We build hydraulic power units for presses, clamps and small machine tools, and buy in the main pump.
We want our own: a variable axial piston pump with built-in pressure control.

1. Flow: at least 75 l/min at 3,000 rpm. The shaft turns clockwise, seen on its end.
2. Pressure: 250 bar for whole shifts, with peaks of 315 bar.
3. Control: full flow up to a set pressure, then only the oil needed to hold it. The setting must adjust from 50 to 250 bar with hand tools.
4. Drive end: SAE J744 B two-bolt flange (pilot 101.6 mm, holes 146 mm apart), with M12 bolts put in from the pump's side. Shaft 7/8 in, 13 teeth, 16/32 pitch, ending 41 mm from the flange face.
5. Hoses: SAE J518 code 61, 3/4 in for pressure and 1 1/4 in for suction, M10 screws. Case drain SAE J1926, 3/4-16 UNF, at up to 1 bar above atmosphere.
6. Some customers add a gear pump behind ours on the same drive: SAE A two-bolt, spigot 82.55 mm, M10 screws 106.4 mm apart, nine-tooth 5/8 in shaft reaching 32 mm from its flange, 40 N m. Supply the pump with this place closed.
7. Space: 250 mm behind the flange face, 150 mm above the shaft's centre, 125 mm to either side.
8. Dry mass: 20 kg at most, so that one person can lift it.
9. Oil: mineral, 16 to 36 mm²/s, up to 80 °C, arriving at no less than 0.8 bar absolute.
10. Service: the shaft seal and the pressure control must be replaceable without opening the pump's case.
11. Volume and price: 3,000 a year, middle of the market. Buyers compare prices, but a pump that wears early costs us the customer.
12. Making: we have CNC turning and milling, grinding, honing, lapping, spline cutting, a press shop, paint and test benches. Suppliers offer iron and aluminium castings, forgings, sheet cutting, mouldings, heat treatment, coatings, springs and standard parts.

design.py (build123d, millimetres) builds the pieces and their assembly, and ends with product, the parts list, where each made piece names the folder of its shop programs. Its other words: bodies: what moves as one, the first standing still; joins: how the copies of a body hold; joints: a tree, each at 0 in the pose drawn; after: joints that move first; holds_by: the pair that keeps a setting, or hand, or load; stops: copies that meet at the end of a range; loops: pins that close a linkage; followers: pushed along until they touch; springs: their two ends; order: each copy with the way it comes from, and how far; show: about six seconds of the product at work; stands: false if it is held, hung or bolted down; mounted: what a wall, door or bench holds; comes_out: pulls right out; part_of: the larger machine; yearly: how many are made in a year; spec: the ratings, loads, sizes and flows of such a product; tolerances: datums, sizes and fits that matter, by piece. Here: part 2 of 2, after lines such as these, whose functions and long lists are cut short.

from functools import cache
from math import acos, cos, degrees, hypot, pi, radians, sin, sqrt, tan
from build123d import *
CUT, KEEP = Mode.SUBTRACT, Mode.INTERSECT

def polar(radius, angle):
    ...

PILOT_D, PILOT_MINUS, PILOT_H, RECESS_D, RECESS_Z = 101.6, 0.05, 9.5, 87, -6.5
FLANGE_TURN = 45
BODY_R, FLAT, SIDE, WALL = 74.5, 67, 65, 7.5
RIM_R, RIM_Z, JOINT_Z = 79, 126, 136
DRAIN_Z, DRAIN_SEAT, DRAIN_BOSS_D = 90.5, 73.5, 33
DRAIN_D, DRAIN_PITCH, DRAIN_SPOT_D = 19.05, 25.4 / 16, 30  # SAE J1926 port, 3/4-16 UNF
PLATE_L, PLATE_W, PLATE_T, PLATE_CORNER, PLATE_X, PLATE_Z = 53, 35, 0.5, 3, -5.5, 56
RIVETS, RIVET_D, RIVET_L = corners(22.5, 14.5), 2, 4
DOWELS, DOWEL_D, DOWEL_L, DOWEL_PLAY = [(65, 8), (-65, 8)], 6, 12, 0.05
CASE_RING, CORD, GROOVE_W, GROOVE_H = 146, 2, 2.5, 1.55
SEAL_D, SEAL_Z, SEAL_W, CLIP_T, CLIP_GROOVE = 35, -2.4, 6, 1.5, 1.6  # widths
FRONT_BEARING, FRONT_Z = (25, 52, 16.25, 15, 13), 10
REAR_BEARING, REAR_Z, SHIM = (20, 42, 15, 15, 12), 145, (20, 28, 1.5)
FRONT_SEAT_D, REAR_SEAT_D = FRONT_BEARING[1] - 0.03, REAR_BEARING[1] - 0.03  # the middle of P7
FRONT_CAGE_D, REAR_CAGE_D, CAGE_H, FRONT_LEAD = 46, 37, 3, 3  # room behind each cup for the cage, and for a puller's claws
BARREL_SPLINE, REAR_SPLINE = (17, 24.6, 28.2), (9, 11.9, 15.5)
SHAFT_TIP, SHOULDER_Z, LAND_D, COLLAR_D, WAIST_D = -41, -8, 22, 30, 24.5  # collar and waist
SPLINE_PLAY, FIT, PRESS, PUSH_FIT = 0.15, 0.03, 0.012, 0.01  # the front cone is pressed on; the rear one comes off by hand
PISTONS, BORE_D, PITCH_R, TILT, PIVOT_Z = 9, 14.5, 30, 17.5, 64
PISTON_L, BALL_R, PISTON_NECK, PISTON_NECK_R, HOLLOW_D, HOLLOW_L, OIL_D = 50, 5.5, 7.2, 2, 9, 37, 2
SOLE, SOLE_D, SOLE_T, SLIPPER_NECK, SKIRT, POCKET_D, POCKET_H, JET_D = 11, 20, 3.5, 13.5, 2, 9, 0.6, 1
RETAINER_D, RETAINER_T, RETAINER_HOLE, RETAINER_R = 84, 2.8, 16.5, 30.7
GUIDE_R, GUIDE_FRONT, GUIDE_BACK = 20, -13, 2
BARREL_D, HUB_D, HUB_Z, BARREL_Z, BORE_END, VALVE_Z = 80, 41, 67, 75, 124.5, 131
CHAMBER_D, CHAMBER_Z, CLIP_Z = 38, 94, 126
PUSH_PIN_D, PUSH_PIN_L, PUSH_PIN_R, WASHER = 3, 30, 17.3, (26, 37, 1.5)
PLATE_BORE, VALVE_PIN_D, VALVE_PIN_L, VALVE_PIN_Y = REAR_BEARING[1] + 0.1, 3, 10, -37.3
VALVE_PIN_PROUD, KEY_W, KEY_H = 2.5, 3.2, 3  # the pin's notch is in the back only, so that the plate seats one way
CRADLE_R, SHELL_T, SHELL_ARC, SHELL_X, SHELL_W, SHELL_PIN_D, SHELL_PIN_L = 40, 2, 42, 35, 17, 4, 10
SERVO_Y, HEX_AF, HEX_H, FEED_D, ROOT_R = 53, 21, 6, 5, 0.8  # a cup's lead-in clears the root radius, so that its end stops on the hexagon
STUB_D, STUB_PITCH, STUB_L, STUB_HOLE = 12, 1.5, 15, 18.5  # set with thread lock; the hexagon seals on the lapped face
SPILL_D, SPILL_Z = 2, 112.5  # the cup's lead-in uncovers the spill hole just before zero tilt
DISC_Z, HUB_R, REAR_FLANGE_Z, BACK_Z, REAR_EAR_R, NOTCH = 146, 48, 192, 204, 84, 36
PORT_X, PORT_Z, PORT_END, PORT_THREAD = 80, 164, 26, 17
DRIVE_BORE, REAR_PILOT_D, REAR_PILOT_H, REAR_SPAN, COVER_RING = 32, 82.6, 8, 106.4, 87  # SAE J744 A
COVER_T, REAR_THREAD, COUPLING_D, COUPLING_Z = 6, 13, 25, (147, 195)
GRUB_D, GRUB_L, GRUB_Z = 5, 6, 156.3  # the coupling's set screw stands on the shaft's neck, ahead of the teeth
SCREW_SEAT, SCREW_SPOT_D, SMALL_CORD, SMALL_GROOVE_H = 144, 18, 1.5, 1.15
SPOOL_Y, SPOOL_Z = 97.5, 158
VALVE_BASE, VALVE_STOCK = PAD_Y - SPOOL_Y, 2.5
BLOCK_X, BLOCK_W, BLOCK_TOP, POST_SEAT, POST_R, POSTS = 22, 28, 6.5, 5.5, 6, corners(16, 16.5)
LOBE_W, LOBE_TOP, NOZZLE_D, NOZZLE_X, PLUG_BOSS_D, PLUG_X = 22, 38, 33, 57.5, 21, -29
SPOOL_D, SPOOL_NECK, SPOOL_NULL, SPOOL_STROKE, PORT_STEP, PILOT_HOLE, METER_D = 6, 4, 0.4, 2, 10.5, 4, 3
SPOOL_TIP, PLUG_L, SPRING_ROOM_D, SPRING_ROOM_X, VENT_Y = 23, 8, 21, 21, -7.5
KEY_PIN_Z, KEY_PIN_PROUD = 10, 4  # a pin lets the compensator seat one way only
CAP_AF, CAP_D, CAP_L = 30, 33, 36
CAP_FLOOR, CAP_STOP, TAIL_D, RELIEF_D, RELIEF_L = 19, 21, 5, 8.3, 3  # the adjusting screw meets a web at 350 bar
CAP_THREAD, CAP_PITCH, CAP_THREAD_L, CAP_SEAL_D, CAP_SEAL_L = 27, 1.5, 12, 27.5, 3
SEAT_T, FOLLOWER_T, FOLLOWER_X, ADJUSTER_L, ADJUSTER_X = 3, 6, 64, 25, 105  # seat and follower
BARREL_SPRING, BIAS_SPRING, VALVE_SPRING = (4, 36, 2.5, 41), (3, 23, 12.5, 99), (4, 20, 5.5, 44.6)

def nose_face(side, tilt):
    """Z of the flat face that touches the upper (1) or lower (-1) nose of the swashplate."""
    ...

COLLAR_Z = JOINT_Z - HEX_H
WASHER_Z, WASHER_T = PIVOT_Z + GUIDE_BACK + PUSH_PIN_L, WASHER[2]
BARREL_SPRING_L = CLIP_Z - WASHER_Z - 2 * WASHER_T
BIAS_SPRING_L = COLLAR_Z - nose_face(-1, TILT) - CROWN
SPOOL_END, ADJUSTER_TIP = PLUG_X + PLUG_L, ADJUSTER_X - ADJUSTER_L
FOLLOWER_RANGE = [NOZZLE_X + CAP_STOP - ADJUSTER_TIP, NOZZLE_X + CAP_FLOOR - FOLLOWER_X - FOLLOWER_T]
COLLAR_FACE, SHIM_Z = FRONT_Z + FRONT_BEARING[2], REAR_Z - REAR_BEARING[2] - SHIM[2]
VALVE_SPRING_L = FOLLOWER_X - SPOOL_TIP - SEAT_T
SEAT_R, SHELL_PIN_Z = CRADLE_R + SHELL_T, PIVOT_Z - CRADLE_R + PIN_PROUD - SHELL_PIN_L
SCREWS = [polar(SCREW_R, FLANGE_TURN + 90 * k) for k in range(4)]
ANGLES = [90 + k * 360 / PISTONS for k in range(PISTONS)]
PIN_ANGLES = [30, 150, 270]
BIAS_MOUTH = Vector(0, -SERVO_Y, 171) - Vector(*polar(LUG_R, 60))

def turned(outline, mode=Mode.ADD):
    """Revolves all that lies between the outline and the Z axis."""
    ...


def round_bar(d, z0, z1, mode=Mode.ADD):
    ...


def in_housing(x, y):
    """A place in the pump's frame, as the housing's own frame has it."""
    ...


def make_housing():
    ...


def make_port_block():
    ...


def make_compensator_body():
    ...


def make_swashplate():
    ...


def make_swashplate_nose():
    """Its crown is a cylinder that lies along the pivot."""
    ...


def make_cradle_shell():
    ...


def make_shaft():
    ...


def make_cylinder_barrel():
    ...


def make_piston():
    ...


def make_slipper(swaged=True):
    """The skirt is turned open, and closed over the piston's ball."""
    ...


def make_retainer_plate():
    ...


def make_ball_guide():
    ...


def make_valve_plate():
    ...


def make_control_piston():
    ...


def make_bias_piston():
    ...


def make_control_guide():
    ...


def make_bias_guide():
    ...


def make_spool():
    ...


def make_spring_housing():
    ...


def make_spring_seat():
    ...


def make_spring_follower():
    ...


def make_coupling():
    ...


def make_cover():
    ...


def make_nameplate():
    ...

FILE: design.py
def ring(inside, outside, length):
    with BuildPart() as tube:
        round_bar(outside, 0, length)
        round_bar(inside, 0, length, CUT)
    return tube.part


def coil(spring, length):
    wire, outer, *_ = spring
    return ring(outer - 2 * wire, outer, length)


def make_barrel_spring():
    return coil(BARREL_SPRING, BARREL_SPRING_L)


def make_bias_spring():
    return coil(BIAS_SPRING, BIAS_SPRING_L)


def make_compensator_spring():
    return coil(VALVE_SPRING, VALVE_SPRING_L)


# Bought parts
def bearing_cup(bore, outside, width, cone, cup_w):
    """z = 0 is the cup's back face."""
    with BuildPart() as race:
        round_bar(outside, 0, cup_w)
        turned([(outside / 2 - 5, 0), (outside / 2 - 5 + cup_w / 4, cup_w)], CUT)
    return race.part


def bearing_cone(bore, outside, width, cone, cup_w):
    """The cone with its rollers and cage as one"""
    with BuildPart() as race:
        rib, track = bore / 2 + 4, outside / 2 - 5 - FIT
        turned([(rib, width - cone), (rib, 1.5), (track + 1.5 / 4, 1.5), (track + cup_w / 4, cup_w), (rib + 1, width - 1), (rib + 1, width)])
        round_bar(bore, 0, width, CUT)
    return race.part


def shaft_seal():
    with BuildPart() as seal:
        round_bar(SEAL_D, 0, SEAL_W)
        round_bar(LAND_D, 0, SEAL_W, CUT)
        with Locations((0, 0, 2)):
            add(ring(LAND_D + 4, SEAL_D - 3, SEAL_W), mode=CUT)
    return seal.part


def circlip(bore, tabs=0):
    """DIN 472, or DIN 984 with tabs, as it sits in its groove."""
    with BuildPart() as clip:
        with BuildSketch():
            Circle(bore / 2 + 1)
            with Locations((0.6, 0)):
                Circle(bore / 2 - 2.2, mode=CUT)
            Polygon((0, 0), polar(bore, -20), polar(bore, 20), align=None, mode=CUT)
            if tabs:
                with PolarLocations(bore / 2 - 2, tabs, 180 - 32 * (tabs - 1), 64 * tabs):
                    Rectangle(5, 3.5)
            with PolarLocations(bore / 2 - 1.8, 2, -24, 96):
                Circle(2.7)
                Circle(1.1, mode=CUT)
        extrude(amount=CLIP_T)
    return clip.part


def o_ring(bore, cord):
    with BuildPart() as seal:
        Torus((bore + cord) / 2, cord / 2)
    return seal.part


def socket(across_flats, top, depth):
    with BuildSketch(Plane.XY.offset(top), mode=Mode.PRIVATE) as key:
        RegularPolygon(across_flats / 2, 6, major_radius=False)
    extrude(key.sketch, -depth, mode=CUT)


def screw(d, length, head_d, head_h, key):
    """Cap screws and plugs; z = 0 is the face that bears on the work."""
    with BuildPart() as part:
        head = [(d / 2, 0), (head_d / 2, 0), (head_d / 2, 0.9 * head_h), (head_d / 2 - 0.1 * head_h, head_h)] if head_h else [(d / 2, 0)]
        turned([(d / 2 - 0.6, -length), (d / 2, 0.6 - length), *head])
        socket(key, head_h, 0.55 * d if head_h in (0, d) else head_h)
    return part.part


def nut(d, across_flats, height):
    with BuildPart() as part:
        r = across_flats / 2
        turned([(r, 0), (r + 1.4, 0.8), (r + 1.4, height - 0.8), (r, height)])
        with BuildSketch():
            RegularPolygon(r, 6, major_radius=False)
        extrude(amount=height, mode=KEEP)
        round_bar(d, 0, height, CUT)
    return part.part


def pin(d, length):
    with BuildPart() as part:
        turned([(0.4 * d, 0), (d / 2, 0.1 * d), (d / 2, length - 0.1 * d), (0.4 * d, length)])
    return part.part


def drive_rivet():
    with BuildPart() as part:
        turned([(RIVET_D / 2, -RIVET_L), (RIVET_D / 2, 0), (1.8, 0), (0.5, 1.2, -2)])
    return part.part


# Places
PUMP = Plane((0, 0, RIM_R), x_dir=(-1, 0, 0), z_dir=(0, 1, 0)).location
CASE = PUMP * Rot(Z=-FLANGE_TURN)
CRADLE = PUMP * Pos(Z=PIVOT_Z) * Rot(X=TILT)
VALVE = PUMP * Pos(0, SPOOL_Y, SPOOL_Z)
SPOOL = VALVE * Rot(Y=90)
NAMEPLATE = CASE * Pos(PLATE_X, FLAT, PLATE_Z) * Rot(X=-90)
BALLS = [(x, y, PIVOT_Z + y * tan(radians(TILT))) for x, y in (polar(PITCH_R, a) for a in ANGLES)]
FLIP, UPRIGHT = Rot(X=180), Rot(X=-90)


def at(x, y, z, frame=PUMP):
    return list((frame * Pos(x, y, z)).position)


def way(x, y, z, frame=PUMP):
    return list(Vector(at(x, y, z, frame)) - frame.position)


if __name__ == "__main__":
    piston, slipper, shell, nose = make_piston(), make_slipper(), make_cradle_shell(), make_swashplate_nose()
    assembly = Compound(children=[
        CASE * make_housing(),  # Housing-1
        PUMP * make_port_block(),  # Port block-1
        *[PUMP * Pos(*p, JOINT_Z - DOWEL_L / 2) * pin(DOWEL_D, DOWEL_L) for p in DOWELS],  # Dowel
        PUMP * Pos(Z=JOINT_Z - GROOVE_H / 2) * o_ring(CASE_RING, CORD),  # Case O-ring-1
        *[PUMP * Pos(*p, JOINT_Z + SMALL_GROOVE_H / 2) * o_ring(12, SMALL_CORD) for p in SCREWS],  # Screw O-ring
        *[PUMP * Pos(*p, SCREW_SEAT) * screw(10, 25, 16, 10, 8) for p in SCREWS],  # Port block screw
        CASE * Pos(0, -DRAIN_SEAT, DRAIN_Z) * Rot(X=90) * screw(DRAIN_D, 11, 25, 4, 8),  # Drain plug-1
        NAMEPLATE * make_nameplate(),  # Nameplate-1
        *[NAMEPLATE * Pos(*p, PLATE_T) * drive_rivet() for p in RIVETS],  # Rivet
        PUMP * make_shaft(),  # Shaft-1
        PUMP * Pos(Z=FRONT_Z) * bearing_cup(*FRONT_BEARING),  # Front bearing cup-1
        PUMP * Pos(Z=FRONT_Z) * bearing_cone(*FRONT_BEARING),  # Front bearing cone-1
        PUMP * Pos(Z=REAR_Z) * FLIP * bearing_cup(*REAR_BEARING),  # Rear bearing cup-1
        PUMP * Pos(Z=REAR_Z) * FLIP * bearing_cone(*REAR_BEARING),  # Rear bearing cone-1
        PUMP * Pos(Z=SHIM_Z) * ring(*SHIM),  # Shim-1
        PUMP * Pos(Z=SEAL_Z) * shaft_seal(),  # Shaft seal-1
        PUMP * Pos(Z=SEAL_Z - CLIP_T) * Rot(Z=-75) * circlip(SEAL_D, tabs=4),  # Seal circlip-1
        *[PUMP * Pos(s * SHELL_X, 0, SHELL_PIN_Z) * pin(SHELL_PIN_D, SHELL_PIN_L) for s in (1, -1)],  # Shell pin
        *[PUMP * Pos(s * SHELL_X, 0, PIVOT_Z) * shell for s in (1, -1)],  # Cradle shell
        CRADLE * make_swashplate(),  # Swashplate-1
        *[CRADLE * Pos(Y=s * SERVO_Y) * nose for s in (1, -1)],  # Swashplate nose
        CRADLE * make_retainer_plate(),  # Retainer plate-1
        *[PUMP * Pos(ball) * piston for ball in BALLS],  # Piston
        *[PUMP * Pos(ball) * Rot(X=TILT) * slipper for ball in BALLS],  # Slipper
        PUMP * Pos(Z=PIVOT_Z) * make_ball_guide(),  # Ball guide-1
        PUMP * make_cylinder_barrel(),  # Cylinder barrel-1
        *[PUMP * Pos(*polar(PUSH_PIN_R, a), PIVOT_Z + GUIDE_BACK) * pin(PUSH_PIN_D, PUSH_PIN_L) for a in PIN_ANGLES],  # Push pin
        *[PUMP * Pos(Z=z) * ring(*WASHER) for z in (WASHER_Z, CLIP_Z - WASHER_T)],  # Spring washer
        PUMP * Pos(Z=WASHER_Z + WASHER_T) * make_barrel_spring(),  # Barrel spring-1
        PUMP * Pos(Z=CLIP_Z) * circlip(CHAMBER_D),  # Barrel circlip-1
        PUMP * Pos(Z=VALVE_Z) * make_valve_plate(),  # Valve plate-1
        PUMP * Pos(0, VALVE_PIN_Y, JOINT_Z - VALVE_PIN_PROUD) * pin(VALVE_PIN_D, VALVE_PIN_L),  # Valve plate pin-1
        PUMP * Pos(0, SERVO_Y, JOINT_Z) * make_control_guide(),  # Control guide-1
        PUMP * Pos(0, SERVO_Y, nose_face(1, TILT)) * make_control_piston(),  # Control piston-1
        PUMP * Pos(0, -SERVO_Y, JOINT_Z) * make_bias_guide(),  # Bias guide-1
        PUMP * Pos(0, -SERVO_Y, nose_face(-1, TILT)) * make_bias_piston(),  # Bias piston-1
        PUMP * Pos(0, -SERVO_Y, COLLAR_Z - BIAS_SPRING_L) * make_bias_spring(),  # Bias spring-1
        PUMP * Plane(BIAS_MOUTH, z_dir=polar(-1, 60)).location * screw(8, PLUG_L, 0, 0, 4),  # Drilling plug-1
        PUMP * Pos(Z=COUPLING_Z[0]) * make_coupling(),  # Coupling-1
        PUMP * Pos(REAR_SPLINE[1] / 2 - 0.1 + GRUB_L, 0, GRUB_Z) * Rot(Y=90) * screw(GRUB_D, GRUB_L, 0, 0, 2.5),  # Coupling screw-1
        PUMP * Pos(Z=BACK_Z - GROOVE_H / 2) * o_ring(COVER_RING, CORD),  # Cover O-ring-1
        PUMP * Pos(Z=BACK_Z) * make_cover(),  # Cover-1
        *[PUMP * Pos(s * REAR_SPAN / 2, 0, BACK_Z + COVER_T) * screw(10, 16, 16, 10, 8) for s in (1, -1)],  # Cover screw
        VALVE * make_compensator_body(),  # Compensator body-1
        VALVE * Pos(0, VALVE_BASE + KEY_PIN_PROUD - VALVE_PIN_L, KEY_PIN_Z) * UPRIGHT * pin(VALVE_PIN_D, VALVE_PIN_L),  # Compensator pin-1
        *[VALVE * Pos(k * PORT_STEP, VALVE_BASE + SMALL_GROOVE_H / 2) * UPRIGHT * o_ring(6, SMALL_CORD) for k in (-1, 0, 1)],  # Port O-ring
        *[VALVE * Pos(x, POST_SEAT, z) * UPRIGHT * screw(6, 35, 10, 6, 5) for x, z in POSTS],  # Compensator screw
        SPOOL * make_spool(),  # Spool-1
        SPOOL * Pos(Z=PLUG_X) * FLIP * screw(10, PLUG_L, 14, 4, 5),  # Spool plug-1
        SPOOL * Pos(Z=SPOOL_TIP) * make_spring_seat(),  # Spring seat-1
        SPOOL * Pos(Z=SPOOL_TIP + SEAT_T) * make_compensator_spring(),  # Compensator spring-1
        SPOOL * Pos(Z=FOLLOWER_X) * make_spring_follower(),  # Spring follower-1
        SPOOL * Pos(Z=FOLLOWER_X + 2 + GROOVE_W / 2) * o_ring(17.5, CORD),  # Follower O-ring-1
        SPOOL * Pos(Z=NOZZLE_X) * make_spring_housing(),  # Spring housing-1
        SPOOL * Pos(Z=NOZZLE_X - CAP_SEAL_L / 2) * o_ring(24, CORD),  # Spring housing O-ring-1
        SPOOL * Pos(Z=ADJUSTER_X) * screw(8, ADJUSTER_L, 0, 0, 4),  # Adjusting screw-1
        SPOOL * Pos(Z=NOZZLE_X + CAP_L) * nut(8, 13, 6.8),  # Locknut-1
    ])


def made(name, material, finish, **more):
    return {name: {"folder": name.lower().replace(" ", "_"), "material": material, "finish": finish, **more}}


def bought(name, what, finish=None, material=None, **more):
    return {name: {"bought": what, **({"finish": finish, "material": material} if finish else {}), **more}}


def thread(d, pitch, start, end, male=True):
    return [{"male": male, "d": d, "pitch": pitch, "from": start, "to": end}]


def held(x, y, z, d, size, position=0.03):
    return {"at": [x, y, z], "d": d, "size": size, "position": position}


def placed(x, y, z, place=0.05):
    return {"at": [x, y, z], "place": place}


def copies(name, count):
    return [f"{name}-{k + 1}" for k in range(count)]


def put(what, side, travel):
    return {"put": [f"{what}-1" if what[0] != "@" and not what[-1].isdigit() else what] if isinstance(what, str) else what, "from": side, "travel": travel}


def through_retainer(ball, angle):
    """A piston goes tail first through its hole in the retainer."""
    hole = Vector(at(*polar(RETAINER_R, angle), SOLE_T - SOLE + RETAINER_T / 2, CRADLE))
    return [list(hole - Vector(at(*ball)) + Vector(FRONT) * 5), list(Vector(FRONT) * PISTON_L)]


REAR, FRONT, UP, DOWN, LEFT, RIGHT = way(0, 0, 1), way(0, 0, -1), way(0, 1, 0), way(0, -1, 0), way(1, 0, 0), way(-1, 0, 0)
NORMAL, STEEL, BLACK = way(0, 0, 1, CRADLE), "steel", "blackened steel"
EACH = range(1, PISTONS + 1)
BAR, TORQUE, STROKE = 280, 125, 2 * PITCH_R * tan(radians(TILT))
STUB = thread(STUB_D, STUB_PITCH, [0, 0, 3], [0, 0, STUB_L])

product = {
    "name": "Variable axial piston pump",
    "yearly": 3000,
    "part_of": "hydraulic power unit",
    "stands": False,
    "mounted": ["Housing-1"],
    "pieces": {
        **made("Housing", "cast iron GJL-300", "black paint"),
        **made("Port block", "ductile iron", "black paint",
               threads=[t for y in (SERVO_Y, -SERVO_Y) for t in thread(STUB_D, STUB_PITCH, [0, y, JOINT_Z], [0, y, JOINT_Z + STUB_L + 1], False)]),
        **made("Compensator body", "cast iron GJL-300", "black paint",
               threads=thread(CAP_THREAD, CAP_PITCH, [NOZZLE_X - CAP_SEAL_L, 0, 0], [NOZZLE_X - CAP_THREAD_L - 1.5, 0, 0], False)),
        **made("Swashplate", "ductile iron GJS-600", STEEL),
        **made("Swashplate nose", "case-hardening steel 16MnCr5", STEEL),
        **made("Cradle shell", "steel DC01", "PTFE"),
        **made("Shaft", "alloy steel 42CrMo4", STEEL),
        **made("Cylinder barrel", "ductile iron GJS-600", STEEL),
        **made("Piston", "nitriding steel 31CrMoV9", STEEL),
        **made("Slipper", "bronze CuAl10", "bronze", set=True),
        **made("Retainer plate", "alloy steel 42CrMo4", STEEL),
        **made("Ball guide", "case-hardening steel 16MnCr5", STEEL),
        **made("Valve plate", "alloy steel 42CrMo4", STEEL),  # nitrided, as the pistons are: both run on the barrel's bare iron
        **made("Control piston", "case-hardening steel 16MnCr5", STEEL),
        **made("Control guide", "nitriding steel 31CrMoV9", STEEL, threads=STUB),
        **made("Bias piston", "case-hardening steel 16MnCr5", STEEL),
        **made("Bias guide", "nitriding steel 31CrMoV9", STEEL, threads=STUB),
        **made("Spool", "nitriding steel 31CrMoV9", STEEL),
        **made("Spring housing", "free-cutting steel 11SMnPb30", BLACK, threads=thread(CAP_THREAD, CAP_PITCH, [0, 0, -CAP_SEAL_L], [0, 0, -CAP_THREAD_L])
               + thread(8, 1.25, [0, 0, CAP_STOP + RELIEF_L], [0, 0, CAP_L], False)),
        **made("Spring seat", "free-cutting steel 11SMnPb30", STEEL),
        **made("Spring follower", "free-cutting steel 11SMnPb30", STEEL),
        **made("Barrel spring", "spring steel", STEEL),
        **made("Bias spring", "spring steel", STEEL),
        **made("Compensator spring", "spring steel", STEEL),
        **made("Coupling", "alloy steel 42CrMo4", STEEL),
        **made("Cover", "mild steel S235", "black paint"),
        **made("Nameplate", "aluminium 5052-H32", "#3a3d42 paint"),
        # Tapered roller bearings come apart, and cup and cone are fitted each to its own seat
        **bought("Front bearing cup", "cup of tapered roller bearing 30205", STEEL, "bearing steel 100Cr6"),
        **bought("Front bearing cone", "cone of tapered roller bearing 30205", STEEL, "bearing steel 100Cr6"),
        **bought("Rear bearing cup", "cup of tapered roller bearing 32004", STEEL, "bearing steel 100Cr6"),
        **bought("Rear bearing cone", "cone of tapered roller bearing 32004", STEEL, "bearing steel 100Cr6"),
        **bought("Shim", "shim ring DIN 988 20 x 28 x 1.5", STEEL, "spring steel"),  # its thickness is chosen to set the bearings
        **bought("Spring washer", "shim ring DIN 988 26 x 37 x 1.5", STEEL, "spring steel"),
        **bought("Shaft seal", "radial shaft seal 22 x 35 x 6 FKM, short pressure lip, 5 bar at 3000 rpm", "black rubber", "rubber FKM"),
        **bought("Seal circlip", "circlip DIN 984 35 x 1.5", BLACK, "spring steel", flexible=True),
        **bought("Barrel circlip", "circlip DIN 472 38 x 1.5", BLACK, "spring steel", flexible=True),
        **bought("Case O-ring", f"ORING {CASE_RING}x{CORD}", "black rubber", "rubber NBR"),
        **bought("Cover O-ring", f"ORING {COVER_RING}x{CORD}", "black rubber", "rubber NBR"),
        **bought("Screw O-ring", f"ORING 12x{SMALL_CORD}", "black rubber", "rubber NBR"),
        **bought("Port O-ring", f"ORING 6x{SMALL_CORD}", "black rubber", "rubber NBR"),
        **bought("Follower O-ring", f"ORING 17.5x{CORD}", "black rubber", "rubber NBR"),
        **bought("Spring housing O-ring", f"ORING 24x{CORD}", "black rubber", "rubber NBR"),
        **bought("Dowel", f"ISO2338 {DOWEL_D}x{DOWEL_L}"),
        **bought("Shell pin", f"ISO2338 {SHELL_PIN_D}x{SHELL_PIN_L}"),
        **bought("Push pin", f"hardened dowel pin ISO 8734 {PUSH_PIN_D} x {PUSH_PIN_L}", STEEL, "bearing steel 100Cr6"),
        **bought("Valve plate pin", f"ISO2338 {VALVE_PIN_D}x{VALVE_PIN_L}"),
        **bought("Compensator pin", f"ISO2338 {VALVE_PIN_D}x{VALVE_PIN_L}"),
        **bought("Coupling screw", f"ISO4026 M{GRUB_D}x{GRUB_L}", BLACK, "bolt steel 23MnB4"),  # set with thread lock
        **bought("Port block screw", "ISO4762 M10x25", BLACK, "bolt steel 23MnB4"),  # class 10.9, tightened to 65 N m
        **bought("Cover screw", "ISO4762 M10x16", BLACK, "bolt steel 23MnB4"),
        **bought("Compensator screw", "ISO4762 M6x35", BLACK, "bolt steel 23MnB4"),
        **bought("Adjusting screw", f"ISO4026 M8x{ADJUSTER_L}", BLACK, "bolt steel 23MnB4"),
        **bought("Locknut", "ISO4032 M8", BLACK, "bolt steel 23MnB4"),
        **bought("Rivet", "knurled drive rivet ISO 8746 2 x 4", STEEL, "cold-heading steel C10C"),
        **bought("Drain plug", "sealed screw plug 3/4-16 UNF", BLACK, "steel C45", threads=thread(DRAIN_D, DRAIN_PITCH, [0, 0, 0], [0, 0, -11])),
        **bought("Spool plug", "sealed screw plug M10x1", BLACK, "steel C45", threads=thread(10, 1, [0, 0, 0], [0, 0, -PLUG_L])),
        **bought("Drilling plug", "sealed screw plug DIN 906 M8x1", BLACK, "steel C45", threads=thread(8, 1, [0, 0, 0], [0, 0, -PLUG_L]))},
    "bodies": {
        "frame": ["Housing-1"],
        # Barrel, ball guide, push pins and washers turn with the shaft, but float along it
        "rotor": ["Shaft-1", "Front bearing cone-1", "Rear bearing cone-1", "Cylinder barrel-1", "Ball guide-1", *copies("Push pin", 3),
                  *copies("Spring washer", 2), "Barrel spring-1", "Barrel circlip-1", "Shim-1", "Coupling-1", "Coupling screw-1"],
        "cradle": ["Swashplate-1", *copies("Swashplate nose", 2)],
        "retainer": ["Retainer plate-1"],
        **{f"piston {k}": [f"Piston-{k}"] for k in EACH},
        **{f"slipper {k}": [f"Slipper-{k}"] for k in EACH},
        "control piston": ["Control piston-1"],
        "bias piston": ["Bias piston-1", "Bias spring-1"],
        "spool": ["Spool-1"],
        "spring seat": ["Spring seat-1"],
        "follower": ["Spring follower-1", "Follower O-ring-1"],
        "adjuster": ["Adjusting screw-1"],
        "locknut": ["Locknut-1"]},
    "joins": [
        ["Front bearing cup-1", "Housing-1", "press"], ["Rear bearing cup-1", "Port block-1", "press"],
        ["Front bearing cone-1", "Shaft-1", "press"], ["Shaft seal-1", "Housing-1", "press"],
        ["Valve plate pin-1", "Port block-1", "press"], ["Compensator pin-1", "Port block-1", "press"],
        *[[c, "Swashplate-1", "press"] for c in copies("Swashplate nose", 2)],
        # The m6 pins are only tapped into their H7 holes, and the next piece shuts them in
        *[[c, "Housing-1", "press"] for c in copies("Dowel", 2) + copies("Shell pin", 2) + copies("Rivet", 4)]],
    "joints": [
        {"name": "shaft", "type": "hinge", "on": "frame", "moves": "rotor", "at": at(0, 0, FRONT_Z), "axis": REAR, "after": {"destroke": 0}},
        {"name": "destroke", "type": "hinge", "on": "frame", "moves": "cradle", "at": at(0, 0, PIVOT_Z), "axis": RIGHT, "range": [0, TILT], "holds_by": "load"},
        {"name": "retainer", "type": "hinge", "on": "cradle", "moves": "retainer", "at": at(0, 0, PIVOT_Z), "axis": NORMAL},
        *[{"name": f"piston {k}", "type": "slide", "on": "rotor", "moves": f"piston {k}", "at": at(*ball), "axis": REAR,
           "range": [PIVOT_Z - ball[2] + s * STROKE / 2 for s in (-1, 1)]} for k, ball in zip(EACH, BALLS)],
        *[{"name": f"slipper {k}", "type": "turn-slide" if k > 1 else "slide", "on": "retainer", "moves": f"slipper {k}", "at": at(0, 0, PIVOT_Z),
           "axis": way(*polar(1, angle), 0, CRADLE), "about": NORMAL, "range": [-1.5, 1.5]} for k, angle in zip(EACH, ANGLES)],
        {"name": "control piston", "type": "slide", "on": "frame", "moves": "control piston", "at": at(0, SERVO_Y, SPILL_Z), "axis": FRONT,
         "range": [0, nose_face(1, TILT) - nose_face(1, 0)], "holds_by": "load"},
        {"name": "bias piston", "type": "slide", "on": "frame", "moves": "bias piston", "at": at(0, -SERVO_Y, SPILL_Z), "axis": REAR,
         "range": [0, nose_face(-1, 0) - nose_face(-1, TILT)]},
        {"name": "spool", "type": "slide", "on": "frame", "moves": "spool", "at": at(0, 0, 0, VALVE), "axis": LEFT, "range": [0, SPOOL_STROKE], "holds_by": "load"},
        {"name": "spring seat", "type": "slide", "on": "frame", "moves": "spring seat", "at": at(SPOOL_TIP, 0, 0, VALVE), "axis": LEFT, "range": [0, SPOOL_STROKE]},
        {"name": "follower", "type": "slide", "on": "frame", "moves": "follower", "at": at(FOLLOWER_X, 0, 0, VALVE), "axis": LEFT, "range": FOLLOWER_RANGE},
        # From its stop at 350 bar down to 20; further back the screw comes out, and the follower still seals
        {"name": "setting", "type": "screw", "on": "frame", "moves": "adjuster", "at": at(ADJUSTER_X, 0, 0, VALVE), "axis": LEFT, "pitch": 1.25,
         "range": [360 * end / 1.25 for end in FOLLOWER_RANGE], "after": {"locknut": 540}, "holds_by": ["Locknut-1", "Spring housing-1"]},
        {"name": "locknut", "type": "screw", "on": "adjuster", "moves": "locknut", "at": at(ADJUSTER_X, 0, 0, VALVE), "axis": LEFT, "pitch": 1.25,
         "range": [0, 360 * (ADJUSTER_X - NOZZLE_X - CAP_L) / 1.25], "comes_out": True}],
    "loops": [{"type": "ball", "between": [f"slipper {k}", f"piston {k}"], "at": at(*ball), "axis": REAR} for k, ball in zip(EACH, BALLS)],
    "followers": [{"joint": "control piston", "between": ["Control piston-1", "Swashplate nose-1"], "toward": 1},
                  {"joint": "spring seat", "between": ["Spring seat-1", "Spool-1"], "toward": -1},
                  {"joint": "follower", "between": ["Spring follower-1", "Adjusting screw-1"], "toward": 1},
                  {"joint": "bias piston", "between": ["Bias piston-1", "Swashplate nose-2"], "toward": -1}],
    "stops": [{"joint": "control piston", "at": 0, "between": ["Control piston-1", "Control guide-1"]},
              {"joint": "bias piston", "at": nose_face(-1, 0) - nose_face(-1, TILT), "between": ["Bias piston-1", "Bias guide-1"]},
              {"joint": "follower", "at": FOLLOWER_RANGE[1], "between": ["Spring follower-1", "Spring housing-1"]},
              {"joint": "setting", "at": 360 * FOLLOWER_RANGE[0] / 1.25, "between": ["Adjusting screw-1", "Spring housing-1"]},
              {"joint": "spool", "at": 0, "between": ["Spool-1", "Spool plug-1"]},
              {"joint": "spool", "at": SPOOL_STROKE, "between": ["Spool-1", "Compensator body-1"]}],
    "springs": [{"copy": "Barrel spring-1", "from": ["rotor", at(0, 0, WASHER_Z + WASHER_T)], "to": ["rotor", at(0, 0, CLIP_Z - WASHER_T)]},
                {"copy": "Bias spring-1", "from": ["frame", at(0, -SERVO_Y, COLLAR_Z)], "to": ["bias piston", at(0, -SERVO_Y, COLLAR_Z - BIAS_SPRING_L)]},
                {"copy": "Compensator spring-1", "from": ["follower", at(FOLLOWER_X, 0, 0, VALVE)], "to": ["spring seat", at(SPOOL_TIP + SEAT_T, 0, 0, VALVE)]}],
    "order": [
        put("Housing", REAR, 0),
        put(copies("Shell pin", 2) + copies("Dowel", 2), REAR, 130),
        put("Front bearing cup", REAR, 135),
        put(copies("Cradle shell", 2), REAR, 120),
        {"group": "shaft", "steps": [put("Shaft", REAR, 0), put("Front bearing cone", FRONT, 75)]},
        put("@shaft", REAR, 185),
        {"group": "cradle", "steps": [put("Swashplate", REAR, 0), put(copies("Swashplate nose", 2), NORMAL, 15)]},
        put("@cradle", REAR, 160),
        {"group": "pistons", "steps": [
            put("Retainer plate", REAR, 0),
            *[step for k, ball, angle in zip(EACH, BALLS, ANGLES) for step in (
                {"group": f"piston {k}", "steps": [put(f"Piston-{k}", REAR, 0), put(f"Slipper-{k}", way(0, 0, -1, CRADLE), 12)]},
                {"put": [f"@piston {k}"], "path": through_retainer(ball, angle)})]]},
        {"group": "rotating group", "steps": [
            put("Cylinder barrel", REAR, 0), put(copies("Push pin", 3), REAR, 70),
            put("Spring washer-1", REAR, 40), put("Barrel spring", REAR, 40), put("Spring washer-2", REAR, 10), put("Barrel circlip", REAR, 8),
            put("Ball guide", FRONT, 15), put("@pistons", FRONT, 75)]},
        put("@rotating group", REAR, 140),
        put("Shim", REAR, 45), put("Rear bearing cone", REAR, 45), put("Coupling", REAR, 30), put("Coupling screw", LEFT, 10),
        put("Case O-ring", REAR, 40),
        {"group": "port block", "steps": [
            put("Port block", REAR, 0), put("Drilling plug", way(*polar(-1, 60), 0), 15), put("Compensator pin", UP, 10),
            put(["Rear bearing cup-1", "Valve plate pin-1", "Control guide-1", "Bias guide-1", *copies("Screw O-ring", 4)], FRONT, 20),
            put("Valve plate", FRONT, 70), put("Bias spring", FRONT, 80), put(["Bias piston-1", "Control piston-1"], FRONT, 70)]},
        put("@port block", REAR, 130),
        put(copies("Port block screw", 4), REAR, 90),
        put("Shaft seal", FRONT, 50), put("Seal circlip", FRONT, 45),
        put("Cover O-ring", REAR, 10), put("Cover", REAR, 10), put(copies("Cover screw", 2), REAR, 20),
        {"group": "adjuster", "steps": [
            put("Spring housing", LEFT, 0), put("Spring housing O-ring", RIGHT, 15), put("Adjusting screw", LEFT, 25), put("Locknut", LEFT, 15),
            {"group": "follower", "steps": [put("Spring follower", LEFT, 0), put("Follower O-ring", LEFT, 8)]},
            put("@follower", RIGHT, 40), put("Compensator spring", RIGHT, 35), put("Spring seat", RIGHT, 8)]},
        {"group": "compensator", "steps": [
            put("Compensator body", UP, 0), put("Spool", RIGHT, 70), put("Spool plug", RIGHT, 10), put("@adjuster", LEFT, 40),
            put(copies("Port O-ring", 3), DOWN, 5)]},
        put("@compensator", UP, 10), put(copies("Compensator screw", 4), UP, 70),
        put("Drain plug", way(0, -1, 0, CASE), 15),
        put("Nameplate", way(0, 1, 0, CASE), 15), put(copies("Rivet", 4), way(0, 1, 0, CASE), 15)],
    "show": [{"move": {"shaft": 720, "destroke": 0}, "seconds": 2.5, "steady": True},
             {"move": {"shaft": 1080, "spool": SPOOL_STROKE, "destroke": TILT}, "seconds": 1.75, "steady": True},
             {"move": {"shaft": 1440, "spool": 0, "destroke": 0}, "seconds": 1.75, "steady": True}],
    "tolerances": {
        "Housing": {"general": "ISO 2768-mK", "datums": [[0, PILOT_D / 2 + 5, 0], [PILOT_D / 2, 0, -PILOT_H / 2]],
                    "features": [{"at": [PILOT_D / 2, 0, -PILOT_H / 2], "size": [-PILOT_MINUS, 0]},
                                 held(0, 0, FRONT_Z + 5, FRONT_SEAT_D, "JS7"), held(0, 0, 0, SEAL_D, "H8", 0.1),
                                 placed(0, FRONT_CAGE_D / 2 + 1.5, FRONT_Z), placed(0, RIM_R - 1.5, JOINT_Z),
                                 *[held(*in_housing(*p), JOINT_Z - 3, DOWEL_D, "H7", 0.025) for p in DOWELS]]},
        "Port block": {"general": "ISO 2768-mK", "datums": [[BARREL_D / 2, 0, JOINT_Z], [REAR_SEAT_D / 2, 0, JOINT_Z + 5]],
                       "features": [held(0, 0, JOINT_Z + 5, REAR_SEAT_D, "JS7"), placed(REAR_CAGE_D / 2 + 1, 0, REAR_Z),
                                    held(0, 0, BACK_Z - REAR_PILOT_H / 2, REAR_PILOT_D, "JS8", 0.05),
                                    *[held(*p, JOINT_Z + 3, DOWEL_D + DOWEL_PLAY, "H7", 0.025) for p in DOWELS]]},
        "Shaft": {"general": "ISO 2768-mK", "datums": [[COLLAR_D / 2 - 1, 0, COLLAR_FACE], [FRONT_BEARING[0] / 2, 0, FRONT_Z + 8]],
                  "features": [placed(WAIST_D / 2 - 1, 0, SHIM_Z, 0.1)]},
        "Cylinder barrel": {"general": "ISO 2768-mK", "features": [held(x, y, BARREL_Z + 5, BORE_D, "JS6", 0.1) for x, y, _ in BALLS]},
        # With the plug's length, these set how far the resting spool vents the control piston
        "Compensator body": {"general": "ISO 2768-mK", "datums": [[PLUG_X, 7, 0], [-PORT_STEP / 2, SPOOL_D / 2, 0]],
                             "features": [held(0, VALVE_BASE / 2, 0, METER_D, "H11", 0.1)]},
        "Spool": {"general": "ISO 2768-mK", "datums": [[SPOOL_D / 2, 0, SPOOL_END]],
                  "features": [placed(SPOOL_D / 2 - 0.5, 0, edge - SPOOL_NULL) for edge in (-METER_D / 2, METER_D / 2)]}},
    "spec": {
        "grams": 17000, "rpm": 3000,
        "mates": [["Housing-1", "SAE B pump", at(0, 0, 0), FRONT], ["Port block-1", "SAE A mount", at(0, 0, BACK_Z), REAR],
                  ["Port block-1", "flange port 3/4", at(PORT_X, 0, PORT_Z), LEFT], ["Port block-1", "flange port 1 1/4", at(-PORT_X, 0, PORT_Z), RIGHT]],
        "work": [{"drive": "shaft", "by": "motor", "out": "piston 1", "travel": STROKE, "newtons": BAR / 10 * pi * BORE_D ** 2 / 4, "rated": 1000 * TORQUE}],
        "loads": [{"joint": "shaft", "newton_metres": TORQUE}, {"in": "Housing-1", "bar": 2},
                  *[{"in": f"{name}-1", "bar": BAR} for name in ("Port block", "Cylinder barrel", "Compensator body", "Control piston", "Bias piston")]],
        "flows": [{"of": "mineral oil", "bar": 1, "in": at(2 - PORT_X, 0, PORT_Z), "out": at(*BALLS[2][:2], BORE_END - 2), "bore": 5},
                  {"of": "mineral oil", "bar": BAR, "in": at(*BALLS[7][:2], BORE_END - 2), "out": at(PORT_X - 2, 0, PORT_Z), "bore": 4},
                  {"of": "mineral oil", "bar": BAR, "in": at(PORT_X - 2, 0, PORT_Z), "out": at(0, SERVO_Y, SPILL_Z),
                   "open": {"spool": SPOOL_STROKE}, "shut": {"spool": 0}}]},
}
